Subject: Pole-top fuse cutouts for our 33 kV spurs

We run a rural 33 kV network (36 kV highest, 50 Hz) and need a single-pole drop-out fuse cutout for transformers and spur lines. When the fuse blows, the holder must fall open by itself and hang so that a crew can see it from the ground. We expect to buy 6,000 a year and aim for €110 each ex works.

The holder carries 100 A and must clear 8 kA. It takes standard button-head links to IEEE C37.42 with a 19 mm button. Insulation is 170 kV impulse and 70 kV power frequency, with at least 900 mm of creepage to earth and 320 mm of air between the live ends, fuse in or out. It lives outdoors in sun, rain and salt, from −40 to +40 °C.

It bolts to our crossarm bracket with two M12 bolts 35 mm apart. The bracket's face falls towards the pole at 21° to the horizontal. Line, load and earth cables end in M10 lugs. Closed, the cutout must fit within 800 mm of height and 800 mm of reach, and one person carries it up, so 13 kg at most.

Crews do everything from below with a hook stick whose head needs a 23 mm opening. They may push or pull with 200 N, but opening should take no more than 100 N. They also break load with a portable tool that hangs at the top contact and pulls down with 150 N.

You make line hardware, so you know the field. We understand that your strip tools take nothing thicker than 8 mm, and that long heat treatments have to be sent out. Please design with that in mind.

---

**What has to hold, and what has to let go**

The cutout has two opposite duties. It must carry 100 A and survive a 200 N hook stick for years, then let go unaided when a thin wire melts. The loads are 200 N at the pull ring, 150 N at the top contact, the recoil of the arc gas, and the blow when the dropped holder reaches the end of its swing.

**Closing the triangle**

One straight insulator with an earthed band in the middle is the obvious layout. If each half keeps the same 320 mm of air, the live ends stand about 700 mm apart with the band. The fuse needs far less, so either the tube grows or long brackets reach back towards each other. Two insulators in a V draw the ends together. I make them 387 mm long, starting 55 mm from the apex, at 72°. Their ends are then 2 × 442 × sin 36° = 520 mm apart, and the fuse closes the triangle. At 60° the ends come 78 mm closer and the air gap falls below 320 mm. At 90° the tube grows by 105 mm for nothing.

Both insulators are the same piece: a 35.9 mm pultruded glass-epoxy rod, a steel fitting crimped on each end, and silicone injected over the lot. Eleven sheds, alternately 140 and 115 mm across at 29 mm pitch, give about 1,200 mm of creepage. Porcelain of the same outline would add about a kilogram to each insulator and take the cutout past the 13 kg limit.

The base is a bent bar, 60 x 10 mm, with two welded stiffeners. A 200 N pull down at the ring acts about 0.6 m from the first M12 bolt. With the cutout's own weight that makes 160 Nm, or about 210 MPa across the bolt hole. An 8 mm bar would pass the strip tools but reach some 320 MPa, so I keep 10 mm in S355, press a plain blank and punch it afterwards. The tail's bend suits the 21° bracket and leaves the tube leaning 15° outward, so that it wants to fall.

**Steel for force, copper for current**

Cast or bar bronze brackets could carry load and current together, but two of them need about a kilogram of copper alloy, which is much dearer than steel. So galvanised 40 x 8 mm steel carries the force, and 35 x 1.5 mm copper strip lies on it for the current. That is 52 mm², or 1.9 A/mm² at 100 A, and 2.8 A/mm² beside an 11 mm hole. One bracket serves top and bottom, and the backing arm comes from the same bar. That bar is S355, because the falling holder strikes the hinge with an estimated 94 Nm. In S235 the bracket that carries it would fold at about 120 Nm, which is too little over a crew; in S355 it folds at 120 × 355 / 235 = 181 Nm.

**A latch that a lineman can open**

A positive latch would need its own release. Instead the fuse cap has a shallow cone that sits in a socket pressed into the upper contact leaf. A stainless spring rated at 8.9 N/mm and squeezed 8 mm presses it with 71 N. The cone slopes at 22°, so it holds 71 × tan 22° = 29 N without friction and about 46 N with a coefficient of 0.2. At the ring, slightly lower on the tube, that is about 54 N, rising to 66 N as the cap climbs out and squeezes the spring to 87 N. The leaf's own stiffness comes on top.

The leaf is a tight loop that must bend soft and then be springy. I choose chromium copper, formed soft and sent out for ageing. A hollow pin and rivet tie the loop's two legs, and the pin slides in a slot in the backing arm. Below, a support bar carries two splayed hooks that centre the rising holder and anchor the load-break tool. Its foot stops a slam 1 mm behind the seated ferrule.

**Letting go**

The link could hold the whole holder up against the contact spring, but then a thin element bears every closing shock. I put a toggle between the tube and its trunnion, locked by a small sprung flipper, and let the link's tail hold only the flipper. I estimate 23 N in the link.

When the element melts, the flipper swings 115°, frees the toggle and pulls 33 mm of tail. The toggle pin sits 39 mm from the pivot, so as the joint folds the tube sinks by up to about 27 mm. The cap sits 1.8 mm deep and the leaf follows it by about 5 mm, so it clears the socket easily. The holder then swings out and down.

The trunnion's 12 mm pivots lie in open pockets in the hinge's cheeks, so the holder lifts out by an eye. Two eccentric cams press on silvered beryllium copper strips with about 30 N each; stainless strips back them up. Quadrants on the trunnion turn under shoulders in the hinge against recoil, and meet buffers at 190° of swing.

The tube is glass cloth and epoxy wound over a fibre liner, 26 mm outside and 12.7 mm in the bore. The liner gives off the gas that blows the arc out of the open bottom. The ferrules are bonded on, and the holes for their cross pins end at the liner's skin, so the bore stays sealed.

**Making and assembling 6,000**

Brackets, arm and bars are pierced, cropped and bent, with zinc last. Hinge, ferrules and trunnion have forks, pockets and eyes that would waste most of a milled block, so they are investment cast in brass and machined only at seats, threads and bores. Cap and clamp nut are turned from bar. Links, bolts, washers, rivets, the clamp stud and the grooved pins are bought.

The insulators go on the base first, then the lower contact with its hinge, then the loaded holder, then the upper contact. The lower insulator's bolts run in slots that give 3 mm either way, so the span is set on a real holder before the bolts are tightened.

**Check against the brief**

- Creepage: met, about 1,200 mm on each insulator against 900 mm.
- Air between live ends (at least 320 mm): met, about 350 mm closed, from the ring to the lower ferrule, and slightly more with the holder open.
- 170 kV impulse and 70 kV: to be tested. Bare steel is 381 mm apart along each insulator, but the fittings' inner ends are only 287 mm apart under the silicone.
- 100 A: not shown. The density is 3.3 A/mm² in the hinge contacts clear of their screw holes, but up to 7.1 A/mm² beside them; temperature rise to be tested, and the contacts widened if they run too hot.
- 8 kA: to be tested.
- Links, lugs and crossarm bolts: met, with a 12.7 mm bore under the 19 mm button, 11 mm holes for the M10 lug bolts and 13.5 mm holes 35 mm apart. Only the upper terminal comes with its bolt.
- Height and reach: met, about 690 mm each of the 800 mm allowed.
- Mass: met, 11.35 kg of 13 kg.
- Hook-stick openings: met, 26 mm in the lifting eye and 36 mm in the ring, for a head that needs 23 mm.
- Opening pull: missed as drawn when the contacts are dry. The spring alone makes it 66 N at its peak and about 97 N if friction doubles, and then 3 N more from the leaf at the cap takes it past 100 N. Before release the contact spring must be weakened until it and the leaf together press the climbing cap with no more than 87 N. The leaf's share has to be measured first, and the latch's hold checked again; the 100 A and 8 kA tests must be run with the weaker spring, as it also presses the top contact. The model still has the 8.9 N/mm spring.
- 200 N and 150 N loads: met by calculation; the base is the highest stressed at 210 MPa, where S355 yields at 355 MPa. The tool's 150 N acts 0.11 m out from the support bar's bolt, which makes 16.5 Nm, or 165 MPa across the bolt hole; S235 yields at 235 MPa.
- Weather: zinc, silicone, stainless and a painted tube serve it; cold, salt and ageing to be tested.
- Drop-out and visible hanging: to be tested. I expect the holder to rest about 156° from closed.
- €110: not costed; this must be done before release. Repeated pieces, common bar and thin copper serve it.

Two weak spots remain. The folded toggle draws 68 mm of tail, while the melted end needs 80 mm to leave its sleeve; the throw and the gas must give the last 12 mm. If the breaking tests show that they don't, the flipper must be lengthened to draw more. Badly corroded joints could hold the toggle up, so the toggle pin, the pivots and the contacts need grease at each service; if the toggle still sticks after the salt test, its pin needs more than the present 0.1 mm of play. Before release the strip tools and the bends also have to be tried on the S355 bar of the brackets and backing arm, which is harder than S235. I expect a slight bedding-in of the pockets at the first drop. It remains open until they are measured after repeated drops; if the pivots bind, the cheeks must be thicker.

design.py (build123d, millimetres) builds the pieces and their assembly, and ends with product, the parts list, where each made piece names the folder of its shop programs. Its other words: bodies: what moves as one, the first standing still; joins: how the copies of a body hold; joints: a tree, each at 0 in the pose drawn; after: joints that move first; holds_by: the pair that keeps a setting, or hand, or load; stops: copies that meet at the end of a range; followers: pushed along until they touch; springs: their two ends; cables: drawn only; order: each copy with the way it comes from, and how far; show: about six seconds of the product at work; stands: false if it is held, hung or bolted down; mounted: what a wall, door or bench holds; comes_out: pulls right out; tube: a soft hose that may be pinched shut; in_place: wound, tied or threaded where it sits; limbs: a latch, tab or flap that bends as part of its piece; yearly: how many are made in a year; spec: the ratings, loads, sizes and flows of such a product; turn: leaves its place by turning; tools: tool points with their payload; harnesses: wires and cables with their ends, holds and runs, cut to length. Part 1 of 2:

FILE: design.py
"""33 kV V-type drop-out fuse cutout, closed, as it hangs on the pole.

The pieces are drawn in the plane of the V: x from the base to the fuse, y up the tube, z across.
"""
from math import cos, dist, radians, sin, tan

from build123d import *


# Attitude
LEAN = 15  # of the tube in service, so that it falls open
HALF_V, HEIGHT = 36, 430.8

# Fasteners
M5, M8, M10 = 5, 8, 10
M5_HOLE, M8_HOLE, M10_HOLE = 5.3, 8.4, 11  # ISO 273; the close M8 holes key the brackets against twist
HEX, HEX_CORNER = {M5: 8, M8: 13, M10: 16}, 0.58
NUT_H, BOLT_HEAD, BOLT_L = {M8: 6.8, M10: 8.4}, {M5: 3.5, M8: 5.3}, {M5: 10, M8: 25}
WASHER = {M8: (8.4, 16, 1.6), M10: (10.5, 20, 2)}  # ISO 7089: bore, outside, thickness
LOCK = {M5: (5.1, 9.2, 1.2), M8: (8.2, 14.8, 2), M10: (10.2, 18.1, 2.2)}  # DIN 127 B
DOME_D, DOME_H, NECK_L, THREAD_L = 24, 5, 6, 26  # DIN 603 M10
LONG_BOLT, SHORT_BOLT = 40, 35
SQUARE, SQUARE_R = 11, 1  # holds the square neck of a DIN 603 M10 bolt
KEY_RIVET, RIVET_HOLE = 5, 5.4  # 5.2 over the zinc
DOWEL_D, DOWEL_L, DOWEL_HOLE = 3, 6, 3.2  # ISO 8740, sealed in the ferrule's epoxy

# Base
BASE_T, BASE_W, BASE_R, SEAT = 10, 60, 12, 55  # the width bears 200 N of the hook stick
SEAT_HOLE, SETTING = 10, 2  # ISO 273 coarse for M8; the lower insulator slides in slots: 3 mm either way on the span of the contacts
BASE_TIP, BASE_KNEE, BASE_TAIL, BASE_KINK = 73, 37, 84, 18
MOUNT_AT, MOUNT_HOLE = (29, 64), 13.5  # from the knee: two M12 bolts of the crossarm bracket
EARTH_AT = 54  # M10 earth lug
RIB_X, RIB_T = (20, 36), 5

# Insulator
INSULATOR_L = 387
SHEDS, FIRST_SHED, SHED_PITCH, SHED_D = 11, 46, 29, (140, 115)
RIM_T, SHED_TOP, SHED_UNDER, SHED_ROOT = 2.5, 9, 1.5, 3  # rim, slopes in degrees, root radius
TRUNK_D, CUFF_D, COLLAR = 46, 55, 3
FITTING_D, BOLT_PITCH = 49, 28
FITTING_L, FITTING_FLOOR, ROD_BORE, ROD_D = 50, 20, 36, 35.9
TAP_DRILL, TAP_DEPTH, DRILL_DEPTH = 6.8, 14, 16.5
EDGE = 1

# Terminal bracket, from the corner of its bend
BAR_T, BAR_R = 8, 10
BRACKET_W, BRACKET_BEND, BRACKET_LEG, BRACKET_KNEE, BRACKET_TAIL = 40, 49, 63, 30, 102
TERMINAL_AT, SLOT_AT, SLOT_L = 87, 50.5, 24  # both take the bolt of an M10 cable lug
BOLT_X, RIVET_X = 38, 55
TOE_IN = 90 - HALF_V - BRACKET_BEND

# Upper contact, from the spring's seat on the leaf
COPPER_T, COPPER_W, COPPER_R, LOOP_R, LEAF_EDGE = 1.5, 35, 3, 6, 0.25
RAMP_R = 20  # a round knee, so that the closing cap does not jam on it
LEAF_STEP, LEAF_ROOT = (16, 24.5), 68  # along the bracket
LOOP_H, LOOP_X, NOSE_Y, LEAF_HEEL, LEAF_END = 51.5, (-68, 28), 23.5, -19, (-28, -4)
SWAGE_X, SWAGE, SWAGE_H = -35, (44, 8), 1.2  # the rib pressed into the top of the loop
SOCKET_D, SOCKET_H = 11, 5
ARM_START, ARM_KNEE, ARM_X = 26.5, 97, (-33, 14.5)  # the arm is pressed from the brackets' bar; its cropped ends are drawn square
SPRING_D, SPRING_WIRE, SPRING_L = 30, 2.8, 21
SPRING_FREE, SPRING_COILS = 29, 3  # 8.9 N/mm in stainless wire: 71 N on the cap
GUIDE_D, GUIDE_L = 7, LOOP_H - SOCKET_H
GUIDE_RIVET, GUIDE_BORE, GUIDE_SLOT = 4, 4.2, (13, 8)  # riveted between the legs of the loop, so that they move together
SUPPORT_T, SUPPORT_W, SUPPORT_X, SUPPORT_DROP = 5, 35, (25, 116), 71
HOOK_D, HOOK_SPAN, HOOK_R, HOOK_LEG, HOOK_DROOP = 8, 40, 12, 39, 4
HORN_R, HORN_BEND, HORN_L = 15, 110, 13
HOOK_SPLAY, HORN_FLARE = 10, 15  # the legs open to gather a ferrule that comes 14 mm off centre
TAB_W, FOOT_DROP, FOOT_GAP = 16, 84, 1  # the bar's tab carries the hook rod, and its foot stops a slammed holder

# Hinge, from the lower bracket's bend
PIVOT, PIVOT_D, POCKET_D = (98, -65), 12, 12.6
HINGE_X, HINGE_KNEE, WEB_END, WEB_TOP, WEB_T = 25, 49, 65, -18, 4.5
TONGUE_W, PAD, HINGE_GAP, CHEEK_T, BEAD_H, BEAD_W = 34, (36, 34, 3), 70, 7, 2, 3  # the pad's width and the cheeks' thickness bear the falling holder
WEB_UNDER = WEB_TOP - WEB_T
THROAT_X, THROAT_Y = 89, -54
HORN = [(111, -30), (115.5, -30), (113, -85, 3), (97, -91, 3)]
CHEEK_EDGE = [(85, -82.5, 10), (48, -34), (33, -24)]
RECESS = [(107.5, -49), (111.5, -49), (110, -82.5), (97.5, -87.5), (93, -87.5), (93, -65), (106.5, -58)]
LEAD_IN = (4, 17)  # inside each horn, for hanging the holder from a stick
CONTACT_W, CONTACT_GAP = 10, 38  # the lower ferrule lifts out between the contacts
CONTACT_X, CONTACT_SCREW_X, CONTACT_BEND, CONTACT_L = 48, 58, 68, 51
CONTACT_Z = (CONTACT_GAP + CONTACT_W) / 2
BACKUP_T, BACKUP_R = 0.6, 4
CONTACT_FREE = -4.5  # the free strips are bent less, and stand 3.4 mm into the cam: 30 N each
SEAT_Y, SEAT_W, KERB_W, KERB_H = WEB_UNDER - 2, CONTACT_W + 0.2, 2, 1  # a milled groove under the web for each contact
SHOULDER_X, SHOULDER_TOP, SHOULDER_H, SHOULDER_PLAY, BUFFER_TOP = (-25, -9.5), 24, 4.5, 0.3, -3  # from the pivot
HANGS, SWING, BUFFER_ANGLE = 156, 190, 225  # the dropped holder swings through plumb to the buffers

# Fuse holder, from its pivot
TUBE_X, TUBE_D, LATCH_Y = 43, 26, 494
LINER_D, BORE, BOND = 19, 12.7, 0.2  # bore for a 100 A button-head link, IEEE C37.42
LINER_COAT = 0.05  # adhesive under the wound glass
FERRULE_D, LOWER_Y, LOWER_L, UPPER_Y, UPPER_L = 33, 12, 40, 426, 39
LIP, LIP_BORE, UPPER_SOCKET, DOWEL_AT = 3, 16, 32, 16
DOWEL_DEPTH, DRILL_POINT = DOWEL_L + BOND - (FERRULE_D - TUBE_D) / 2, 0.3  # the pins' holes end at the liner's skin, and the liner seals the bore
TUBE_L = UPPER_Y + UPPER_SOCKET - LOWER_Y - LIP
RING, RING_D, RING_BORE, RING_W = (50, -3), 43, 36, 10
RING_WEB, RING_WEB_T, RING_STEM, WEB_HOLE, TIE_HOLE = [(15, 2), (31, 2), (35, 10), (15, 35)], 4, (2, 5), (20, 19), 3.5
TAG, TAG_D, TAG_W = (19.5, 18), 8.5, 6
CAP_D, CAP_L, CAP_SKIRT, CAP_NOSE = 31, 28, 16, 22
CAP_FLAT, CAP_CONE = 12, 2  # the socket's rim rides on this 22 degree cone: it holds 46 N and lets go
CAP_THREAD, CAP_PITCH, CAP_DEPTH, RELIEF_W, RELIEF_D = 24, 1.5, 15, 3, (21.6, 24.5)
BUTTON_D, BUTTON_T = 19, 2  # link head, IEEE C37.42
STEM_D, STEM_L, ELEMENT_D, ELEMENT_L, SLEEVE_D, SLEEVE_L, TAIL_D = 6, 25, 1.5, 25, 9, 130, 3.2
LATCH_DEPTH = CAP_CONE * (SOCKET_D + 2 * SOCKET_H - CAP_FLAT) / (CAP_NOSE - CAP_FLAT)
CAP_Y = LATCH_Y - COPPER_T + LATCH_DEPTH - CAP_L
NECK_TOP = CAP_Y + CAP_DEPTH - BUTTON_T - UPPER_Y

# Toggle
TOGGLE, TOGGLE_D, TOGGLE_HEAD, TOGGLE_R, FOLD = (13, 37), 6, (9.5, 2), 7, 60
FORK_GAP, FORK_W, TRUNNION_W, PIN_PLAY = 13.6, 25, 13, 0.1
STOP_X, STOP_H, FOLD_STOP, SPINE_W = 15, 11, 10.5, 7
EYE = [(-31.5, 45.5, 9), (-9, 43.5, 20), (3, 32, 8), (-9, 18, 12), (-29, 18, 11)]  # inside the lifting eye: 26 mm clear for the hook stick
EYE_WALL, EYE_W = 3, 7
HUMP, HUMP_R, SADDLE = 11, 6, [(0, 46.5, 15), (-8, 45.5)]
LUG, LUG_SIZE, LUG_W = (-9.5, 44.5), (8, 5), 14  # where the loop of the eye meets the body
DIMPLE, DIMPLE_SIZE, DIMPLE_SLANT, DIMPLE_DEPTH = (0.5, 41.5), (7, 4), -40, 2
YOKE_GAP, YOKE_W, YOKE_TOP, HUB_R = 25, 33, 24, 9
FEED_RIB, FEED_RIB_W, FEED_RIB_TAPER = (-1, 14.5), 15, 5  # carries each pivot, and feeds its cam in the mould
CAM_R, CAM_THROW, CAM_LEAD = 9, 5, 70  # eccentrics: the contacts help to fold the toggle, and wipe them for 40 degrees
QUADRANT_R, QUADRANT_NOSE, QUADRANT_T, END_PLAY = 21, 5, 4, 0.75
SHAFT_D, SHAFT_HOLE, SHAFT_HEAD = 5, 5.25, (7, 1.5)
PIVOT_L = HINGE_GAP + 2 * CHEEK_T
CLAMP_AT, CLAMP_ANGLE, CLAMP_D, CLAMP_BOSS, STUD_L, STUD_IN, STUD_HOLE = (-30, 5), 240, 20, 12, 36, 12, 22
CLAMP_WASHER = (8.4, 21, 4)  # DIN 7349 M8
CLAMP_HEX, CLAMP_NUT_H, CLAMP_COLLAR, CLAMP_CHAMFER = 18, 8.5, (15, 1.5), 1.5
FLIPPER_T, FLIPPER_W, FLIPPER_SLANT, FLIP = 1.5, 24, 15, 115  # cocked close under the tube's mouth
FLIPPER_EAR, FLIPPER_REACH, LIP_W, LIP_R, LIP_L, NOTCH = 31, 36, 17, 3, 7.5, (4, 7)  # the notch takes a 100 A tail
CATCH_X, CATCH_W, CATCH_FLOOR, CATCH_TOP, TOE_Y = 23, 4, 0.5, 7, 2.5  # toggle latch, along the flipper
COIL_WIRE, COIL_D, COIL_TURNS, COIL_PITCH, COIL_LEGS = 1.8, 12.6, 9.5, 1.9, (16, 24)
COIL_FREE = 145  # 0.65 Nm cocked, 0.14 Nm flipped
COIL_R = (COIL_D + COIL_WIRE) / 2
COIL_TIPS = (COIL_D / 2, -COIL_LEGS[0], 0), (-COIL_D / 2, -COIL_LEGS[1], COIL_PITCH * COIL_TURNS)
FLIP_DRAW, FOLD_DRAW = 33, 68  # tail drawn by the flipper, and with the toggle folded too
LINK_TRAVEL = SLEEVE_L - STEM_L - ELEMENT_L  # flung on so far, the melted end is out of its sleeve
TAIL_L, TAIL_OUT, TAIL_SIDE, TAIL_FLAT = 472, 8, 6, 2
PIP = (3, 6)

ON = (Align.CENTER, Align.CENTER, Align.MIN)
UNDER = (Align.CENTER, Align.CENTER, Align.MAX)
UP, DOWN, OVER = Rot(-90, 0, 0), Rot(90, 0, 0), Rot(180, 0, 0)


def at(frame, x=0, y=0, z=0):
    return (frame * Pos(x, y, z)).position


def xy(frame, x, y):
    return tuple(at(frame, x, y))[:2]


def polar(length, angle, start=(0, 0)):
    return start[0] + length * cos(radians(angle)), start[1] + length * sin(radians(angle))


# Frames
SEATS = [Rot(0, 0, side * HALF_V) * Pos(SEAT, 0) * Rot(0, 0, -90) * UP for side in (1, -1)]
UPPER = Rot(0, 0, HALF_V) * Pos(SEAT + INSULATOR_L, -BRACKET_KNEE) * Rot(0, 0, BRACKET_BEND - 90)
LOWER = OVER * UPPER
HINGE = LOWER * OVER
HOLDER = Pos(at(HINGE, *PIVOT))
TUBE = HOLDER * Pos(TUBE_X, 0)
LATCH = TUBE * Pos(0, LATCH_Y)
ROOT = LATCH.inverse() * UPPER  # the upper bracket, seen from the latch
ARM_SEAT = ROOT.inverse() * Pos(0, SPRING_L)  # the top of the spring, seen from that bracket
TAIL = Rot(0, 0, 180 - BRACKET_BEND) * Pos(BRACKET_KNEE, 0) * DOWN  # the insulator's seat on a bracket
MOUNT = Rot(0, 0, -HALF_V) * Pos(SEAT, -BASE_KNEE) * Rot(0, 0, -90 - BASE_KINK) * UP
CLAMP = Pos(*CLAMP_AT) * Rot(0, 0, CLAMP_ANGLE - 90) * UP
FLIPPER = Rot(0, 0, FLIPPER_SLANT)
BOLT_PAIR = [Pos(side * BOLT_PITCH / 2, 0) for side in (-1, 1)]
BASE_HOLES = [(SEATS[0] * Pos(-EARTH_AT, 0), M10_HOLE), *[(SEATS[0] * bolt, SEAT_HOLE) for bolt in BOLT_PAIR], *[(MOUNT * Pos(along, 0), MOUNT_HOLE) for along in MOUNT_AT]]
CAM = polar(CAM_THROW, 270 + TOE_IN - CONTACT_BEND - CAM_LEAD)

# Bent strips: the corners (x, y, inside radius) of one face; the metal lies to its left
BASE_PATH = [xy(MOUNT, BASE_TAIL, 0), (*xy(MOUNT, 0, 0), BASE_R), (SEAT / cos(radians(HALF_V)), 0, BASE_R), xy(SEATS[0], -BASE_TIP, 0)]
BRACKET_PATH = [xy(TAIL, BRACKET_TAIL, 0), (0, 0, BAR_R), (BRACKET_LEG, 0)]
STRAP_PATH = [xy(TAIL * Pos(Z=BAR_T), BRACKET_TAIL, 0), (BAR_T * tan(radians(BRACKET_BEND / 2)), BAR_T, BAR_R - COPPER_T), (BRACKET_LEG, BAR_T)]
ARM_PATH = [(ARM_START, BAR_T), (ARM_KNEE, BAR_T, BAR_R), (*xy(ARM_SEAT, ARM_X[0], 0), BAR_R), xy(ARM_SEAT, ARM_X[1], 0)]
ARM_TOP = 2 * BAR_T
NOSE_X = LOOP_X[1] + LOOP_H - NOSE_Y
LEAF_PATH = [*STRAP_PATH[:2], (LEAF_STEP[0], BAR_T, COPPER_R), (LEAF_STEP[1], ARM_TOP, COPPER_R), (LEAF_ROOT, ARM_TOP, COPPER_R)]
LEAF_PATH = [(*xy(ROOT, x, y), *r) for x, y, *r in LEAF_PATH]
LEAF_PATH += [(LOOP_X[0], LOOP_H, COPPER_R), (LOOP_X[1], LOOP_H, LOOP_R), (NOSE_X, NOSE_Y, LOOP_R), (NOSE_X - NOSE_Y, 0, RAMP_R), (LEAF_HEEL, 0, COPPER_R), LEAF_END]
CONTACT_KNEE = PIVOT[0] - (CAM_THROW * cos(radians(CAM_LEAD)) + CAM_R + (SEAT_Y - PIVOT[1]) * cos(radians(CONTACT_BEND))) / sin(radians(CONTACT_BEND))
CONTACT_PATH = [polar(CONTACT_L, -CONTACT_BEND), (0, 0, BACKUP_R + BACKUP_T), (CONTACT_X - CONTACT_KNEE, 0)]
BACKUP_KNEE = (-COPPER_T * tan(radians(CONTACT_BEND / 2)), -COPPER_T)
BACKUP_PATH = [polar(CONTACT_L - 2, -CONTACT_BEND, BACKUP_KNEE), (*BACKUP_KNEE, BACKUP_R), (CONTACT_X - CONTACT_KNEE, -COPPER_T)]
FOOT_X = (-FERRULE_D / 2 - FOOT_GAP - xy(ROOT, 0, -FOOT_DROP)[0]) / cos(radians(TOE_IN))
SUPPORT_PATH = [(FOOT_X, -FOOT_DROP), (SUPPORT_X[1], -FOOT_DROP, SUPPORT_T), (SUPPORT_X[1], 0, SUPPORT_T), (SUPPORT_X[0], 0)]
LIP_PATH = [(FLIPPER_REACH, LIP_L - COIL_R), (FLIPPER_REACH, -COIL_R, LIP_R), (-COIL_R, -COIL_R)]
CONTACT_HOLE = Pos(CONTACT_SCREW_X - CONTACT_KNEE, 0) * UP
HOOK = Pos(SUPPORT_X[1] - SUPPORT_T - HOOK_D / 2, -SUPPORT_DROP - HOOK_D / 2) * Rot(0, 0, -HOOK_DROOP)
HOOK_CORNER = Pos(HOOK_R, 0, HOOK_SPAN / 2 - HOOK_R) * Rot(0, -HOOK_SPLAY, 0) * Pos(Z=HOOK_R)
HORN_ROOT = HOOK_CORNER * Pos(HOOK_LEG, 0) * Rot(HORN_FLARE, 0, 0)


def outline(corners):
    """A polygon; a corner's third number is its radius."""
    with BuildSketch() as sketch:
        Polygon(*[corner[:2] for corner in corners], align=None)
        for radius in {corner[2] for corner in corners if len(corner) == 3}:
            places = [corner[:2] for corner in corners if corner[2:] == (radius,)]
            fillet([v for v in sketch.vertices() if any(dist((v.X, v.Y), place) < 0.01 for place in places)], radius)
    return sketch.sketch


def mirrored(half):
    return half + [(x, -y, *radius) for x, y, *radius in half[::-1]]


def turns(path):
    """Degrees to the left at each corner."""
    legs = [Vector(b[:2]) - Vector(a[:2]) for a, b in zip(path, path[1:])]
    return [0, *(a.get_signed_angle(b, Vector(0, 0, 1)) for a, b in zip(legs, legs[1:])), 0]


def strip(path, thickness):
    """The edge view of a bent strip."""
    legs = [(Vector(b[:2]) - Vector(a[:2])).normalized() for a, b in zip(path, path[1:])]
    face, back = [], []
    for (x, y, *radius), leg, turn in zip(path, [legs[0], *legs], turns(path)):
        across = leg.rotate(Axis.Z, 90 + turn / 2) * thickness / cos(radians(turn / 2))
        face.append((x, y, *(r + thickness * (turn > 0) for r in radius)))
        back.append((x + across.X, y + across.Y, *(r + thickness * (turn < 0) for r in radius)))
    return outline(face + back[::-1])


def make_base():
    with BuildPart() as base:
        extrude(strip(BASE_PATH, BASE_T), BASE_W / 2, both=True)
        with BuildSketch(SEATS[1]):
            with Locations(*BOLT_PAIR):
                SlotCenterToCenter(2 * SETTING, SEAT_HOLE)
        extrude(amount=-BASE_T, mode=Mode.SUBTRACT)
        for mouth, d in BASE_HOLES:
            with Locations(mouth):
                Hole(d / 2, BASE_T)
    return base.part


def stiffener_outline():
    apex = (SEAT - BASE_T) / cos(radians(HALF_V))
    return mirrored([(x, (apex - x) / tan(radians(HALF_V))) for x in RIB_X])


def make_stiffener():
    with BuildPart() as stiffener:
        extrude(outline(stiffener_outline()), RIB_T, dir=(0, 0, 1))
    return stiffener.part


def make_end_fitting():
    with BuildPart() as fitting:
        Cylinder(FITTING_D / 2, FITTING_L, align=ON)
        chamfer(fitting.edges().filter_by(GeomType.CIRCLE), EDGE)
        with Locations((0, 0, FITTING_L)):
            Hole(ROD_BORE / 2, FITTING_L - FITTING_FLOOR)
        with Locations(*BOLT_PAIR):
            Hole(TAP_DRILL / 2, DRILL_DEPTH)
            Hole(M8 / 2, TAP_DEPTH)
    return fitting.part


def make_core_rod():
    with BuildPart() as rod:
        Cylinder(ROD_D / 2, INSULATOR_L - 2 * FITTING_FLOOR, align=ON)
    return rod.part


def make_housing():
    profile = [(FITTING_D / 2, COLLAR), (CUFF_D / 2, COLLAR, EDGE)]
    for k in range(SHEDS):
        z, rim = FIRST_SHED + k * SHED_PITCH, SHED_D[k % 2] / 2
        below, above = ((CUFF_D if k == end else TRUNK_D) / 2 for end in (0, SHEDS - 1))
        profile += [(below, z - RIM_T / 2 - (rim - below) * tan(radians(SHED_UNDER)), SHED_ROOT), (rim, z - RIM_T / 2, EDGE),
                    (rim, z + RIM_T / 2, EDGE), (above, z + RIM_T / 2 + (rim - above) * tan(radians(SHED_TOP)), SHED_ROOT)]
    profile += [(CUFF_D / 2, INSULATOR_L - COLLAR, EDGE), (FITTING_D / 2, INSULATOR_L - COLLAR),
                (FITTING_D / 2, INSULATOR_L - FITTING_L + EDGE), (FITTING_D / 2 - EDGE, INSULATOR_L - FITTING_L), (ROD_D / 2, INSULATOR_L - FITTING_L),
                (ROD_D / 2, FITTING_L), (FITTING_D / 2 - EDGE, FITTING_L), (FITTING_D / 2, FITTING_L - EDGE)]
    with BuildPart() as housing:
        with BuildSketch(Plane.XZ):
            add(outline(profile))
        revolve(axis=Axis.Z)
    return housing.part


def terminal_holes(square=False):
    with BuildSketch(TAIL) as holes:
        with Locations(*BOLT_PAIR):
            Circle(M8_HOLE / 2)
        with Locations((SLOT_AT, 0)):
            SlotOverall(SLOT_L, M10_HOLE)
        with Locations((TERMINAL_AT, 0)):
            RectangleRounded(SQUARE, SQUARE, SQUARE_R) if square else Circle(M10_HOLE / 2)
    return holes.sketch


def leg_holes(square, rivet=True):
    with BuildSketch(UP) as holes:
        with Locations((BOLT_X, 0)):
            RectangleRounded(SQUARE, SQUARE, SQUARE_R) if square else Circle(M10_HOLE / 2)
        if rivet:
            with Locations((RIVET_X, 0)):
                Circle(RIVET_HOLE / 2)
    return holes.sketch


def make_terminal_bracket():
    with BuildPart() as bracket:
        extrude(strip(BRACKET_PATH, BAR_T), BRACKET_W / 2, both=True)
        extrude(terminal_holes(square=True), BAR_T, mode=Mode.SUBTRACT)
        extrude(leg_holes(square=False), BAR_T, mode=Mode.SUBTRACT)
    return bracket.part


def make_lower_strap():
    with BuildPart() as strap:
        extrude(strip(STRAP_PATH, COPPER_T), COPPER_W / 2, both=True)
        extrude(terminal_holes(), BAR_T + COPPER_T, mode=Mode.SUBTRACT)
        extrude(leg_holes(square=False), BAR_T + COPPER_T, mode=Mode.SUBTRACT)
    return strap.part


def make_contact_leaf():
    with BuildPart() as leaf:
        extrude(strip(LEAF_PATH, COPPER_T), COPPER_W / 2, both=True)
        ends = leaf.faces().filter_by(GeomType.PLANE).sort_by(SortBy.AREA)[:2]
        chamfer(leaf.edges().filter_by(Plane.XY) + ends.edges().filter_by(Axis.Z), LEAF_EDGE)
        extrude(ROOT * terminal_holes(), BAR_T + COPPER_T, mode=Mode.SUBTRACT)
        extrude(ROOT * leg_holes(square=True), ARM_TOP + COPPER_T, mode=Mode.SUBTRACT)
        for y, mode in ((0, Mode.ADD), (-COPPER_T, Mode.SUBTRACT)):  # the socket latches the cap and locates the spring
            with Locations(Pos(0, y) * UP):
                Cone(SOCKET_D / 2 + SOCKET_H, SOCKET_D / 2, SOCKET_H, align=ON, mode=mode)
            with BuildSketch(Pos(SWAGE_X, LOOP_H + COPPER_T + y) * UP):
                SlotOverall(*(size + 2 * SWAGE_H for size in SWAGE))
            extrude(amount=SWAGE_H, taper=45, mode=mode)
        with Locations(UP):
            Hole(GUIDE_BORE / 2)
    return leaf.part


def make_backing_arm():
    with BuildPart() as arm:
        extrude(strip(ARM_PATH, BAR_T), BRACKET_W / 2, both=True)
        extrude(leg_holes(square=True), ARM_TOP, mode=Mode.SUBTRACT)
        with BuildSketch(ARM_SEAT * UP):
            SlotOverall(*GUIDE_SLOT)
        extrude(amount=BAR_T, mode=Mode.SUBTRACT)
    return arm.part


def make_support_bar():
    with BuildPart() as bar:
        extrude(strip(SUPPORT_PATH, SUPPORT_T), SUPPORT_W / 2, both=True)
        extrude(leg_holes(square=False), -SUPPORT_T, mode=Mode.SUBTRACT)
        with Locations(*[Pos(SUPPORT_X[1], -SUPPORT_DROP, side * (TAB_W + SUPPORT_W) / 2) * UP for side in (1, -1)]):
            Box(2 * SUPPORT_W, SUPPORT_W, SUPPORT_W, align=UNDER, mode=Mode.SUBTRACT)
    return bar.part


def hook_line():
    """From the middle of the back to the tip of one horn."""
    heel = polar(HORN_R, HORN_BEND - 90, (0, HORN_R))
    with BuildLine() as line:
        back = Line((0, 0, 0), (0, 0, HOOK_SPAN / 2 - HOOK_R))
        corner = TangentArc(back @ 1, at(HOOK_CORNER), tangent=back % 1)
        leg = Line(corner @ 1, at(HORN_ROOT))
        bend = TangentArc(leg @ 1, at(HORN_ROOT, *heel), tangent=leg % 1)
        Line(bend @ 1, at(HORN_ROOT, *polar(HORN_L, HORN_BEND, heel)))
    return line.wire()


def make_hook_rod():
    with BuildPart() as hook:
        with BuildSketch():
            Circle(HOOK_D / 2)
        sweep(path=hook_line())
        chamfer(hook.faces().filter_by(GeomType.PLANE).sort_by(Axis.Y)[-1].edges(), EDGE)
        mirror(about=Plane.XY)
    return hook.part


def make_contact_spring():
    with BuildPart() as spring:
        Cylinder(SPRING_D / 2, SPRING_L, align=ON)
        Hole(SPRING_D / 2 - SPRING_WIRE)
    return spring.part


def make_guide_pin():
    with BuildPart() as pin:
        Cylinder(GUIDE_D / 2, GUIDE_L, align=ON)
        Hole(GUIDE_BORE / 2)
    return pin.part


def hinge_plan(inside):
    """The hinge's walls from above, flaring from the tongue to the cheeks."""
    wall = CHEEK_T * inside
    half = [(HINGE_X, TONGUE_W / 2 - wall), (HINGE_KNEE + wall / 4, HINGE_GAP / 2 + CHEEK_T - wall), (2 * PIVOT[0], HINGE_GAP / 2 + CHEEK_T - wall)]
    return Plane.XZ * outline(mirrored(half))


def lead_in():
    """The funnel between the horns."""
    tip, (flare, depth) = HORN[0][1], LEAD_IN
    return extrude(Plane.YZ.offset(PIVOT[0]) * outline(mirrored([(tip, HINGE_GAP / 2 + flare), (tip - depth, HINGE_GAP / 2)])), PIVOT[0], dir=(1, 0, 0))


CHEEK = [(HINGE_X, WEB_TOP), (THROAT_X, WEB_TOP), (THROAT_X, THROAT_Y, 10), polar(POCKET_D / 2, 195, PIVOT), polar(POCKET_D / 2, 0, PIVOT),
         (PIVOT[0] + POCKET_D / 2, THROAT_Y, 5), *HORN, *CHEEK_EDGE, (HINGE_X, WEB_UNDER)]


def make_hinge(stock=0):
    with BuildSketch() as cheek:
        add(outline(CHEEK))
        with Locations(PIVOT):
            Circle(POCKET_D / 2, mode=Mode.SUBTRACT)
    with BuildPart() as hinge:
        extrude(cheek.sketch, HINGE_GAP / 2 + CHEEK_T)
        extrude(hinge_plan(False), PIVOT[0], both=True, mode=Mode.INTERSECT)
        extrude(Pos(0, WEB_UNDER) * hinge_plan(True), PIVOT[0], dir=(0, -1, 0), mode=Mode.SUBTRACT)
        with Locations((WEB_END, WEB_UNDER)):
            Box(PIVOT[0], WEB_T, HINGE_GAP / 2, align=Align.MIN, mode=Mode.SUBTRACT)
        with BuildSketch(Plane.XY.offset(HINGE_GAP / 2 + CHEEK_T)):  # beads along the throat and the horn
            with Locations((THROAT_X - BEAD_W, PIVOT[1] - BEAD_W)):
                Rectangle(BEAD_W, -PIVOT[1], align=Align.MIN)
            with Locations((RECESS[-2][0], 0)):
                Rectangle(PIVOT[0], PIVOT[0], align=(Align.MIN, Align.MAX))
            add(outline(RECESS), mode=Mode.SUBTRACT)
            add(cheek.sketch, mode=Mode.INTERSECT)
        extrude(amount=BEAD_H)
        with BuildSketch(Plane.XY.offset(HINGE_GAP / 2)):  # shoulder over the trunnion's quadrant, and the buffer that stops it
            back, front = SHOULDER_X
            with Locations(PIVOT):
                Polygon((back, QUADRANT_R / 2), (front, QUADRANT_R / 2), (front, SHOULDER_TOP), (back, SHOULDER_TOP), align=None)
                Circle(QUADRANT_R + SHOULDER_PLAY, mode=Mode.SUBTRACT)
                Polygon(*[(x, x * tan(radians(BUFFER_ANGLE))) for x in SHOULDER_X], (front, BUFFER_TOP), (back, BUFFER_TOP), align=None)
            add(cheek.sketch, mode=Mode.INTERSECT)
        extrude(amount=-SHOULDER_H)
        with Locations(Pos((CONTACT_X + WEB_END) / 2, SEAT_Y - KERB_H, CONTACT_Z) * UP):
            Box(WEB_END - CONTACT_X, SEAT_W + 2 * KERB_W, WEB_UNDER - SEAT_Y + KERB_H, align=ON)
            if not stock:
                Box(WEB_END - CONTACT_X, SEAT_W, KERB_H, align=ON, mode=Mode.SUBTRACT)
        if not stock:
            with Locations(Pos(CONTACT_SCREW_X, SEAT_Y, CONTACT_Z) * DOWN):
                Hole(M5 / 2, WEB_TOP - SEAT_Y)
        mirror(about=Plane.XY)
        add(lead_in(), mode=Mode.SUBTRACT)
        with BuildSketch(Pos((HINGE_X + WEB_END) / 2, WEB_TOP) * UP):
            RectangleRounded(*PAD)
        extrude(amount=stock - WEB_TOP - BAR_T - COPPER_T)
        fillet(hinge.edges(Select.LAST).group_by(Axis.Y)[0], EDGE)
        extrude(leg_holes(square=True, rivet=not stock), WEB_UNDER, mode=Mode.SUBTRACT)
    return hinge.part


def make_hinge_contact(path=CONTACT_PATH, thickness=COPPER_T):
    with BuildPart() as contact:
        extrude(strip(path, thickness), CONTACT_W / 2, both=True)
        with Locations(CONTACT_HOLE):
            Hole(M5_HOLE / 2)
    return contact.part


def make_backup_spring():
    return make_hinge_contact(BACKUP_PATH, BACKUP_T)


def make_fuse_tube():
    with BuildPart() as tube:
        Cylinder(TUBE_D / 2, TUBE_L, align=ON)
        Hole(LINER_D / 2 + LINER_COAT)
        with Locations(*[Pos(0, TUBE_D / 2 - DOWEL_DEPTH, z) * DOWN for z in (DOWEL_AT, TUBE_L - DOWEL_AT)]):
            Cylinder(DOWEL_HOLE / 2, DOWEL_DEPTH, align=UNDER, mode=Mode.SUBTRACT)
            Cone(DOWEL_HOLE / 2, 0, DRILL_POINT * DOWEL_HOLE, align=ON, mode=Mode.SUBTRACT)
    return tube.part


def make_arc_liner():
    with BuildPart() as liner:
        Cylinder(LINER_D / 2, TUBE_L, align=ON)
        Hole(BORE / 2)
    return liner.part


def make_upper_ferrule(stock=0):
    with BuildPart() as ferrule:
        with Locations(UP):
            Cylinder(FERRULE_D / 2, UPPER_L, align=ON)
            fillet(ferrule.edges().filter_by(GeomType.CIRCLE), EDGE)
            Cylinder(CAP_THREAD / 2 + stock, NECK_TOP + stock, align=ON)
        extrude(outline(RING_WEB), RING_WEB_T / 2, both=True)
        with BuildSketch():
            with Locations(RING):
                Circle(RING_D / 2)
            with Locations((0, RING_STEM[0])):
                Rectangle(RING[0], RING_STEM[1] - RING_STEM[0], align=Align.MIN)
        extrude(amount=RING_W / 2, both=True)
        with Locations(RING):
            Hole(RING_BORE / 2)
        fillet([e for e in ferrule.edges().filter_by(GeomType.CIRCLE) if abs(e.radius - RING_BORE / 2) < 0.01], EDGE)
        with Locations(WEB_HOLE):
            Hole(TIE_HOLE / 2)
        with Locations(UP):
            Hole(TUBE_D / 2 + BOND, UPPER_SOCKET)
        if not stock:
            chamfer(ferrule.faces().sort_by(Axis.Y)[-1].edges(), EDGE)
            with BuildSketch(Pos(0, UPPER_L) * UP):
                Circle(CAP_THREAD / 2)
                Circle(RELIEF_D[0] / 2, mode=Mode.SUBTRACT)
            extrude(amount=RELIEF_W, mode=Mode.SUBTRACT)
            with Locations(UP):
                Hole(BORE / 2)
            with Locations((0, UPPER_SOCKET - DOWEL_AT, -FERRULE_D / 2)):
                Hole(DOWEL_D / 2, DOWEL_L)
    return ferrule.part


def make_cap():
    nose, thread, relief = CAP_NOSE / 2, CAP_THREAD / 2, RELIEF_D[1] / 2
    with BuildPart() as cap:
        with BuildSketch(Plane.XZ):
            Polygon((thread, 0), (CAP_D / 2 - EDGE / 2, 0), (CAP_D / 2, EDGE / 2), (CAP_D / 2, CAP_SKIRT), (nose, CAP_SKIRT + CAP_D / 2 - nose),
                    (nose, CAP_L - CAP_CONE), (CAP_FLAT / 2, CAP_L), (0, CAP_L), (0, CAP_DEPTH),
                    (relief, CAP_DEPTH), (relief, CAP_DEPTH - RELIEF_W), (thread, CAP_DEPTH - RELIEF_W), align=None)
        revolve(axis=Axis.Z)
    return cap.part


FORK = (TOGGLE[0] - TUBE_X, TOGGLE[1] - LOWER_Y)  # the toggle pin, from the lower ferrule's mouth
TOE, INSTEP = (xy(Pos(-TUBE_X, -LOWER_Y) * FLIPPER, CATCH_X, y) for y in (TOE_Y, CATCH_TOP + 3))


def make_lower_ferrule(drilled=True):
    spine, tab = FORK[0] + FOLD_STOP, STOP_X - TUBE_X
    with BuildPart() as ferrule:
        with Locations(UP):
            Cylinder(FERRULE_D / 2, LOWER_L, align=ON)
        fillet(ferrule.edges().filter_by(GeomType.CIRCLE), EDGE)
        with BuildSketch(Plane.XY.offset(FORK_GAP / 2), Plane.XY.offset(-FORK_W / 2)):
            SlotCenterPoint((FORK[0] / 2, FORK[1]), FORK, 2 * TOGGLE_R)
        extrude(amount=(FORK_W - FORK_GAP) / 2)
        with BuildSketch():  # the tab stops the straight toggle, and the flipper catches its toe
            add(outline([(0, INSTEP[1]), (0, STOP_H), (tab, STOP_H, EDGE), (tab, TOE[1], EDGE), TOE, (*INSTEP, EDGE)]))
        extrude(amount=FORK_W / 2, both=True)
        with BuildSketch(Pos(spine, STOP_H)):  # the spine stops the folded toggle
            Rectangle(-spine, LOWER_L - EDGE - STOP_H, align=Align.MIN)
        extrude(amount=SPINE_W / 2, both=True)
        with BuildSketch():
            SlotCenterPoint((TAG[0] / 2, TAG[1]), TAG, TAG_D)
        extrude(amount=TAG_W / 2, both=True)
        with Locations(TAG):
            Hole(TIE_HOLE / 2)
        with Locations(Pos(0, LOWER_L) * UP):
            CounterBoreHole(LIP_BORE / 2, TUBE_D / 2 + BOND, LOWER_L - LIP)
        if drilled:
            with Locations(FORK):
                Hole((TOGGLE_D + PIN_PLAY) / 2)
            with Locations((0, LIP + DOWEL_AT, -FERRULE_D / 2)):
                Hole(DOWEL_D / 2, DOWEL_L)
    return ferrule.part


YOKE_Y = xy(Rot(0, 0, -FLIP) * FLIPPER, -COIL_R, -COIL_R - FLIPPER_T)[1]  # the freed flipper's heel stops here
QUADRANT_Z = HINGE_GAP / 2 - END_PLAY - QUADRANT_T


def quadrant():
    """Its rim holds the pivot in its pocket over the last 50 degrees of closing; its edge ends the opening swing."""
    with BuildSketch() as sector:
        with BuildLine():
            rim = CenterArc((0, 0), QUADRANT_R, 180 + TOE_IN, (BUFFER_ANGLE + SWING) % 360 - 180)
            Polyline(rim @ 1, (0, 0), rim @ 0)
        make_face()
        fillet(sector.vertices().sort_by(Axis.X)[0], QUADRANT_NOSE)
    return sector.sketch


def lifting_loop():
    with BuildPart() as loop:
        with BuildSketch():
            add(outline(EYE))
            offset(amount=EYE_WALL)
        extrude(amount=EYE_W / 2, both=True)
        fillet(loop.edges().filter_by(Plane.XY), EYE_WALL / 2)
    return loop.part


def make_trunnion(drilled=True):
    fold = Pos(*TOGGLE) * Rot(0, 0, FOLD)
    rise, start = tan(radians(FLIPPER_SLANT)), COIL_R / cos(radians(FLIPPER_SLANT))
    nose = [((YOKE_Y - start) / rise, YOKE_Y), (STOP_X, start + STOP_X * rise)]  # seat of the flipper spring's leg
    with BuildPart() as trunnion:
        extrude(Pos(Z=QUADRANT_Z) * quadrant(), QUADRANT_T, dir=(0, 0, 1))
        chamfer(trunnion.faces().sort_by(Axis.Z)[-1].edges(), EDGE / 2)
        with BuildSketch():  # body, up to the toggle and its stop
            add(outline([*nose, (STOP_X, TOGGLE[1]), xy(fold, FOLD_STOP, 2), (*xy(fold, FOLD_STOP, HUMP), HUMP_R), *SADDLE,
                         EYE[-1][:2], (EYE[-1][0], YOKE_Y)]))
            with Locations(TOGGLE):
                Circle(TOGGLE_R)
        extrude(amount=TRUNNION_W / 2)
        extrude(outline([(-QUADRANT_R, YOKE_Y), *nose, (STOP_X, YOKE_TOP, 2), (-QUADRANT_R, YOKE_TOP, 12)]), YOKE_W / 2, dir=(0, 0, 1))
        with BuildSketch(Plane.XY.offset(YOKE_GAP / 2)):
            Polygon((-QUADRANT_R, YOKE_Y), (-QUADRANT_R, CAM[1]), polar(HUB_R, 235), polar(HUB_R, -20), *nose[::-1], align=None)
            Circle(HUB_R)
        extrude(amount=(YOKE_W - YOKE_GAP) / 2)
        with Locations((0, 0, YOKE_W / 2)):
            Cylinder(PIVOT_D / 2, (PIVOT_L - YOKE_W) / 2, align=ON)
            with Locations(CAM):
                Cylinder(CAM_R, QUADRANT_Z - YOKE_W / 2, align=ON)
        with BuildSketch(Plane.XY.offset(YOKE_W / 2)):
            SlotCenterPoint((FEED_RIB[0], YOKE_Y), FEED_RIB, FEED_RIB_W)
        extrude(amount=QUADRANT_Z - YOKE_W / 2, taper=FEED_RIB_TAPER)
        with BuildSketch(Pos(*DIMPLE, TRUNNION_W / 2)):
            SlotOverall(*DIMPLE_SIZE, rotation=DIMPLE_SLANT)
        extrude(amount=-DIMPLE_DEPTH, mode=Mode.SUBTRACT)
        mirror(about=Plane.XY)
        with Locations(CLAMP):
            Cylinder(CLAMP_D / 2, CLAMP_BOSS, align=UNDER)
        with Locations(CLAMP * Pos(-TAIL_SIDE, 0)):  # the washer rocks on this pip and squeezes the tail's loop beyond the stud
            Box(*PIP, TAIL_FLAT, align=ON)
        add(lifting_loop())
        with BuildSketch(Pos(*LUG)):
            SlotOverall(*LUG_SIZE)
        extrude(amount=LUG_W / 2, both=True)
        extrude(outline(EYE), YOKE_W / 2, both=True, mode=Mode.SUBTRACT)
        if drilled:
            Hole(SHAFT_HOLE / 2)
            with Locations(TOGGLE):
                Hole((TOGGLE_D + PIN_PLAY) / 2)
            with Locations(CLAMP):
                Hole(M8 / 2, STUD_HOLE)
    return trunnion.part


def make_toggle_pin(d=TOGGLE_D, grip=FORK_W, head=TOGGLE_HEAD):
    with BuildPart() as pin:
        Cylinder(d / 2, grip)
        with Locations((0, 0, grip / 2), (0, 0, -grip / 2 - head[1])):
            Cylinder(head[0] / 2, head[1], align=ON)
        ends = pin.edges().filter_by(GeomType.CIRCLE).sort_by(Axis.Z)
        chamfer([ends[0], ends[-1]], EDGE / 2)
    return pin.part


def make_flipper_shaft():
    return make_toggle_pin(SHAFT_D, PIVOT_L, SHAFT_HEAD)


EAR_FOOT = FLIPPER_T - COIL_R
FLIPPER_SIDE = [(-COIL_R, COIL_R, COIL_R), (3, COIL_R, COIL_R), (13, CATCH_FLOOR, 2), (CATCH_X, CATCH_FLOOR, EDGE), (CATCH_X, CATCH_TOP, EDGE),
                (CATCH_X + CATCH_W, CATCH_TOP, 2), (FLIPPER_EAR, EAR_FOOT + 3, 2)]


def make_flipper():
    inside = FLIPPER_W / 2 - FLIPPER_T
    channel = [(inside, COIL_R), (inside, -COIL_R, FLIPPER_T), (-inside, -COIL_R, FLIPPER_T), (-inside, COIL_R)]
    with BuildPart() as flipper:
        extrude(Rot(0, 90, 0) * strip(channel, FLIPPER_T), FLIPPER_REACH, both=True)
        extrude(outline([*FLIPPER_SIDE, (FLIPPER_EAR, -FLIPPER_W), (-COIL_R, -FLIPPER_W)]), FLIPPER_W, both=True, mode=Mode.INTERSECT)
        extrude(strip(LIP_PATH, FLIPPER_T), LIP_W / 2, both=True)
        Hole(SHAFT_HOLE / 2)
        with BuildSketch(Pos(*LIP_PATH[0]) * Rot(0, 90, 0)):  # notch for the link's tail
            SlotOverall(2 * NOTCH[0], NOTCH[1], rotation=90)
        extrude(amount=FLIPPER_T, mode=Mode.SUBTRACT)
    return flipper.part


def make_flipper_spring():
    half_turn = Helix(COIL_PITCH, COIL_PITCH / 2, COIL_D / 2)
    helix = Wire([(Pos(Z=k * COIL_PITCH / 2) * Rot(0, 0, 180 * k) * half_turn).edge() for k in range(round(2 * COIL_TURNS))])
    with BuildPart() as spring:
        with BuildSketch(helix ^ 0):
            Circle(COIL_WIRE / 2)
        sweep(path=helix, is_frenet=True)
        for end, leg in zip(spring.faces().filter_by(GeomType.PLANE).sort_by(Axis.Z), COIL_LEGS):
            extrude(end, leg, dir=(0, -1, 0))
    return spring.part


def make_link_head():
    # button, element and auxiliary tube of the bought link
    with BuildPart() as link:
        Cylinder(BUTTON_D / 2, BUTTON_T, align=ON)
        Cylinder(SLEEVE_D / 2, SLEEVE_L, align=UNDER)
        with Locations((0, 0, -STEM_L)):
            Cylinder(STEM_D / 2 + PIN_PLAY, SLEEVE_L, align=UNDER, mode=Mode.SUBTRACT)
            Cylinder(ELEMENT_D / 2, ELEMENT_L, align=UNDER)
    return link.part


def make_link_terminal():
    with BuildPart() as terminal:
        Cylinder(STEM_D / 2, STEM_L, align=UNDER)
    return terminal.part


def hexagon(flats, height, corner):
    with BuildPart() as part:
        Cylinder(flats * HEX_CORNER, height, align=ON)
        chamfer(part.edges().filter_by(GeomType.CIRCLE), corner)
        with BuildSketch():
            RegularPolygon(flats / 2, 6, major_radius=False)
        extrude(amount=height, mode=Mode.INTERSECT)
    return part.part


def make_bolt(size):
    with BuildPart() as bolt:
        add(hexagon(HEX[size], BOLT_HEAD[size], size / 10))
        Cylinder(size / 2, BOLT_L[size], align=UNDER)
    return bolt.part


def make_nut(size):
    with BuildPart() as nut:
        add(hexagon(HEX[size], NUT_H[size], size / 10))
        Hole(size / 2)
    return nut.part


def make_washer(bore, outside, thickness, split=False):
    with BuildPart() as washer:
        Cylinder(outside / 2, thickness, align=ON)
        Hole(bore / 2)
        if split:
            with Locations(Pos(outside / 2, 0, thickness / 2) * Rot(30, 0, 0)):
                Box(outside / 2, thickness / 4, 4 * thickness, mode=Mode.SUBTRACT)
    return washer.part


def dome(d, height):
    radius = (d**2 / 4 + height**2) / (2 * height)
    with BuildPart() as head:
        with Locations((0, 0, height - radius)):
            Sphere(radius)
        split(bisect_by=Plane.XY)
    return head.part


def make_carriage_bolt(length):
    with BuildPart() as bolt:
        add(dome(DOME_D, DOME_H))
        Box(M10, M10, NECK_L, align=UNDER)
        Cylinder(M10 * 0.45, length, align=UNDER)
        with Locations((0, 0, -length)):
            Cylinder(M10 / 2, THREAD_L, align=ON)
        chamfer(bolt.edges().sort_by(Axis.Z)[0], EDGE)
    return bolt.part


def make_rivet(d, grip):
    with BuildPart() as rivet:
        Cylinder(d / 2, grip, align=UNDER)
        with Locations(Pos(), Pos(Z=-grip) * OVER):
            add(dome(1.75 * d, 0.6 * d))
    return rivet.part


def make_clamp_stud():
    with BuildPart() as stud:
        Cylinder(M8 / 2, STUD_L, align=UNDER)
        chamfer(stud.edges().filter_by(GeomType.CIRCLE), M8 / 12)
    return stud.part


def make_clamp_nut():
    with BuildPart() as nut:
        with Locations((0, 0, CLAMP_COLLAR[1])):
            add(hexagon(CLAMP_HEX, CLAMP_NUT_H, CLAMP_CHAMFER))
        Cylinder(CLAMP_COLLAR[0] / 2, CLAMP_COLLAR[1], align=ON)
        Hole(M8 / 2)
    return nut.part


def make_ferrule_pin():
    # solid pin with its grooves driven shut
    with BuildPart() as pin:
        Cylinder(DOWEL_D / 2, DOWEL_L, align=ON)
    return pin.part

# Places in service
WORLD = Pos(Z=HEIGHT) * DOWN * Rot(0, 0, -LEAN)
upper, lower, hinge, holder, tube, latch = (WORLD * frame for frame in (UPPER, LOWER, HINGE, HOLDER, TUBE, LATCH))
far_end = Pos(Z=INSULATOR_L) * OVER
insulators = [WORLD * SEATS[0], WORLD * SEATS[1] * far_end]  # the sloping side of the sheds looks up on both
fitting_seats = [WORLD * seat * Pos(Z=-BASE_T) * OVER for seat in SEATS] + [end * TAIL * Pos(Z=BAR_T + COPPER_T) for end in (upper, lower)]
fitting_bolts = [seat * bolt for seat in fitting_seats for bolt in BOLT_PAIR]
terminal = upper * TAIL * Pos(TERMINAL_AT, 0)
washers = [terminal * Pos(Z=BAR_T + COPPER_T), hinge * Pos(BOLT_X, 0) * UP]
nuts = [place * Pos(Z=WASHER[M10][2]) for place in washers] + [upper * Pos(BOLT_X, -SUPPORT_T) * DOWN]
contacts = [hinge * Pos(CONTACT_KNEE, SEAT_Y, side * CONTACT_Z) for side in (1, -1)]
contact_screws = [place * CONTACT_HOLE * OVER * Pos(Z=COPPER_T + BACKUP_T) for place in contacts]
tube_foot = tube * Pos(0, LOWER_Y + LIP) * UP
button = tube * Pos(0, UPPER_Y + NECK_TOP) * UP
link_end = button * Pos(Z=-STEM_L - ELEMENT_L)
coil = holder * FLIPPER * Rot(0, 0, 90) * Pos(Z=-COIL_PITCH * COIL_TURNS / 2)
clamp = holder * CLAMP * Pos(Z=TAIL_FLAT)
UPPER_GRIP, LOWER_GRIP, GUIDE_GRIP = SUPPORT_T + ARM_TOP + COPPER_T, -WEB_UNDER, GUIDE_L + 2 * COPPER_T

if __name__ == "__main__":
    stiffener, housing, rod, fitting, bracket = make_stiffener(), make_housing(), make_core_rod(), make_end_fitting(), make_terminal_bracket()
    assembly = Compound(children=[
        WORLD * make_base(),  # Base-1
        *[WORLD * Pos(Z=z) * stiffener for z in (BASE_W / 2 - RIB_T, -BASE_W / 2)],  # Stiffener
        *[place * housing for place in insulators],  # Housing
        *[place * Pos(Z=FITTING_FLOOR) * rod for place in insulators],  # Core rod
        *[WORLD * seat * end * fitting for seat in SEATS for end in (Pos(), far_end)],  # End fitting
        *[place * bracket for place in (upper, lower)],  # Terminal bracket
        latch * make_contact_leaf(),  # Contact leaf-1
        upper * make_backing_arm(),  # Backing arm-1
        latch * UP * make_contact_spring(),  # Contact spring-1
        latch * Pos(0, SOCKET_H) * UP * make_guide_pin(),  # Guide pin-1
        upper * make_support_bar(),  # Support bar-1
        upper * HOOK * make_hook_rod(),  # Hook rod-1
        lower * make_lower_strap(),  # Lower strap-1
        hinge * make_hinge(),  # Hinge-1
        *[place * make_hinge_contact() for place in contacts],  # Hinge contact
        *[place * make_backup_spring() for place in contacts],  # Backup spring
        tube_foot * make_fuse_tube(),  # Fuse tube-1
        tube_foot * make_arc_liner(),  # Arc liner-1
        tube * Pos(0, UPPER_Y) * make_upper_ferrule(),  # Upper ferrule-1
        tube * Pos(0, CAP_Y) * UP * make_cap(),  # Cap-1
        tube * Pos(0, LOWER_Y) * make_lower_ferrule(),  # Lower ferrule-1
        holder * make_trunnion(),  # Trunnion-1
        holder * Pos(*TOGGLE) * make_toggle_pin(),  # Toggle pin-1
        holder * make_flipper_shaft(),  # Flipper shaft-1
        holder * FLIPPER * make_flipper(),  # Flipper-1
        coil * make_flipper_spring(),  # Flipper spring-1
        button * make_link_head(),  # Link head-1
        link_end * make_link_terminal(),  # Link terminal-1
        *[tube_foot * Pos(0, FERRULE_D / 2, z) * DOWN * make_ferrule_pin() for z in (DOWEL_AT, TUBE_L - DOWEL_AT)],  # Ferrule pin
        holder * CLAMP * Pos(Z=STUD_L - STUD_IN) * make_clamp_stud(),  # Clamp stud-1
        clamp * make_washer(*CLAMP_WASHER),  # Clamp washer-1
        clamp * Pos(Z=CLAMP_WASHER[2]) * make_washer(*LOCK[M8], split=True),  # Clamp lock washer-1
        clamp * Pos(Z=CLAMP_WASHER[2] + LOCK[M8][2]) * make_clamp_nut(),  # Clamp nut-1
        *[place * make_washer(*WASHER[M8]) for place in fitting_bolts],  # Washer M8
        *[place * Pos(Z=WASHER[M8][2]) * make_washer(*LOCK[M8], split=True) for place in fitting_bolts],  # Lock washer M8
        *[place * Pos(Z=WASHER[M8][2] + LOCK[M8][2]) * make_bolt(M8) for place in fitting_bolts],  # Fitting bolt
        *[place * make_carriage_bolt(LONG_BOLT) for place in (terminal * OVER, hinge * Pos(BOLT_X, WEB_UNDER) * DOWN)],  # Carriage bolt
        upper * Pos(BOLT_X, ARM_TOP + COPPER_T) * UP * make_carriage_bolt(SHORT_BOLT),  # Arm bolt-1
        *[place * make_washer(*WASHER[M10]) for place in washers],  # Washer M10
        *[place * make_washer(*LOCK[M10], split=True) for place in nuts],  # Lock washer M10
        *[place * Pos(Z=LOCK[M10][2]) * make_nut(M10) for place in nuts],  # Nut M10
        upper * Pos(RIVET_X, -SUPPORT_T) * DOWN * make_rivet(KEY_RIVET, UPPER_GRIP),  # Arm rivet-1
        hinge * Pos(RIVET_X, 0) * UP * make_rivet(KEY_RIVET, LOWER_GRIP),  # Hinge rivet-1
        latch * Pos(0, SOCKET_H - COPPER_T) * DOWN * make_rivet(GUIDE_RIVET, GUIDE_GRIP),  # Guide rivet-1
        *[place * make_washer(*LOCK[M5], split=True) for place in contact_screws],  # Lock washer M5
        *[place * Pos(Z=LOCK[M5][2]) * make_bolt(M5) for place in contact_screws],  # Contact screw
    ])


def way(frame, x=0, y=0, z=0):
    return at(frame, x, y, z) - at(frame)


def put(copies, frame, x=0, y=0, z=0):
    """A step of assembly: the copies come from so far off, along the frame's axes."""
    move = way(frame, x, y, z)
    return {"put": copies.split(", "), "from": move.normalized(), "travel": move.length}


def group(name, first, *steps):
    return {"group": name, "steps": [{"put": [first]}, *steps]}


def thread(male, d, pitch, start, end):
    return [{"male": male, "d": d, "pitch": pitch, "from": start, "to": end}]


def carriage_bolt(length, grams):
    return {"bought": f"carriage bolt M10 x {length}, DIN 603, class 8.8, hot-dip galvanised", "material": "zinc steel", "finish": "zinc steel", "grams": grams,
            "threads": thread(True, M10, 1.5, [0, 0, -length], [0, 0, THREAD_L - length])}


def lock_washer(size, grade, material, grams):
    return {"bought": f"spring lock washer M{size}, DIN 127 B, {grade}", "material": material, "finish": material, "grams": grams}


def bolted(*numbers):
    return [put(f"{name}-{n}", fitting_bolts[n - 1], z=BOLT_L[M8] + 1) for n in numbers for name in ("Washer M8", "Lock washer M8", "Fitting bolt")]


def nutted(n):
    return [put(f"{name}-{n}", nuts[n - 1], z=35) for name in ("Washer M10", "Lock washer M10", "Nut M10")[n > 2:]]


MADE = [("structural steel S355", "zinc steel", "Base, Terminal bracket, Backing arm"),  # the lower bracket bears the blow of the falling holder
        ("mild steel S235", "zinc steel", "Stiffener, End fitting, Support bar, Hook rod"),
        ("silicone HTV", "#827984 rubber", "Housing"),
        ("pultruded GRP", "#c9cf9f plastic", "Core rod"),
        ("insulation winding", "light grey paint", "Fuse tube"),  # glass cloth and epoxy, cured on the liner
        ("insulation winding", "#8a4a3a plastic", "Arc liner"),  # wound vulcanised fibre
        ("copper CuCr1Zr", "silver", "Contact leaf"),
        ("copper ETP", "tin", "Lower strap"),
        ("beryllium copper", "silver", "Hinge contact"),
        ("brass CC754S", "brass", "Hinge, Upper ferrule, Lower ferrule, Trunnion"),  # hinge and trunnion are plated where the current passes
        ("brass C360", "silver", "Cap"),
        ("brass C360", "tin", "Clamp nut"),
        ("stainless steel 304", "stainless steel", "Guide pin, Toggle pin, Flipper shaft, Flipper"),
        ("stainless spring steel 301", "stainless steel", "Contact spring, Backup spring, Flipper spring")]
pieces = {name: {"folder": name.lower().replace(" ", "_"), "material": material, "finish": finish} for material, finish, names in MADE for name in names.split(", ")}
for name in ("Toggle pin", "Flipper shaft"):
    pieces[name]["set"] = True
pieces["Cap"]["threads"] = thread(False, CAP_THREAD, CAP_PITCH, [0, 0, 0], [0, 0, CAP_DEPTH - RELIEF_W])
pieces["Upper ferrule"]["threads"] = thread(True, CAP_THREAD, CAP_PITCH, [0, UPPER_L + RELIEF_W, 0], [0, NECK_TOP, 0])
pieces["Trunnion"]["threads"] = thread(False, M8, 1.25, at(CLAMP), at(CLAMP, z=-CLAMP_BOSS))
pieces["Clamp nut"]["threads"] = thread(False, M8, 1.25, [0, 0, 0], [0, 0, CLAMP_COLLAR[1] + CLAMP_NUT_H])
pieces["Hinge"]["threads"] = [tap for z in (CONTACT_Z, -CONTACT_Z) for tap in thread(False, M5, 0.8, [CONTACT_SCREW_X, SEAT_Y, z], [CONTACT_SCREW_X, WEB_TOP, z])]
LINK = {"bought": "expulsion fuse link 33 kV 25 A type K, button head, IEEE C37.42", "material": "copper", "finish": "tin"}
pieces |= {
    "Link head": LINK | {"grams": 20},
    "Link terminal": LINK | {"grams": 6},
    "Ferrule pin": {"bought": f"grooved pin ISO 8740 {DOWEL_D} x {DOWEL_L}, A2", "material": "stainless steel", "finish": "stainless steel", "grams": 0.3},
    "Clamp stud": {"bought": f"ROD M8x{STUD_L}", "finish": "stainless steel"},
    "Clamp washer": {"bought": "heavy washer M8, DIN 7349, A2", "material": "stainless steel", "finish": "stainless steel", "grams": 9},
    "Washer M8": {"bought": "ISO7089 M8"},
    "Washer M10": {"bought": "ISO7089 M10"},
    "Clamp lock washer": lock_washer(M8, "A2", "stainless steel", 1.6),
    "Lock washer M5": lock_washer(M5, "A2", "stainless steel", 0.4),
    "Lock washer M8": lock_washer(M8, "galvanised", "zinc steel", 1.6),
    "Lock washer M10": lock_washer(M10, "galvanised", "zinc steel", 2.6),
    "Fitting bolt": {"bought": f"ISO4017 M8x{BOLT_L[M8]}"},  # class 8.8 at 25 Nm: a pair holds 100 Nm of twist
    "Contact screw": {"bought": f"ISO4017 M5x{BOLT_L[M5]}", "finish": "stainless steel"},
    "Carriage bolt": carriage_bolt(LONG_BOLT, 31),
    "Arm bolt": carriage_bolt(SHORT_BOLT, 29),
    "Nut M10": {"bought": "ISO4032 M10"},
    "Arm rivet": {"bought": f"RIVET {KEY_RIVET}x{UPPER_GRIP}", "finish": "stainless steel"},
    "Hinge rivet": {"bought": f"RIVET {KEY_RIVET}x{LOWER_GRIP}", "finish": "stainless steel"},
    "Guide rivet": {"bought": f"RIVET {GUIDE_RIVET}x{GUIDE_GRIP}", "finish": "stainless steel"},
}
OPENS = way(WORLD, z=-1)
OVERRUN = -round(FOOT_GAP / radians(LATCH_Y + xy(ROOT, FOOT_X, -FOOT_DROP)[1]), 2)

product = {
    "name": "33 kV drop-out fuse cutout",
    "yearly": 6000,
    "pieces": pieces,
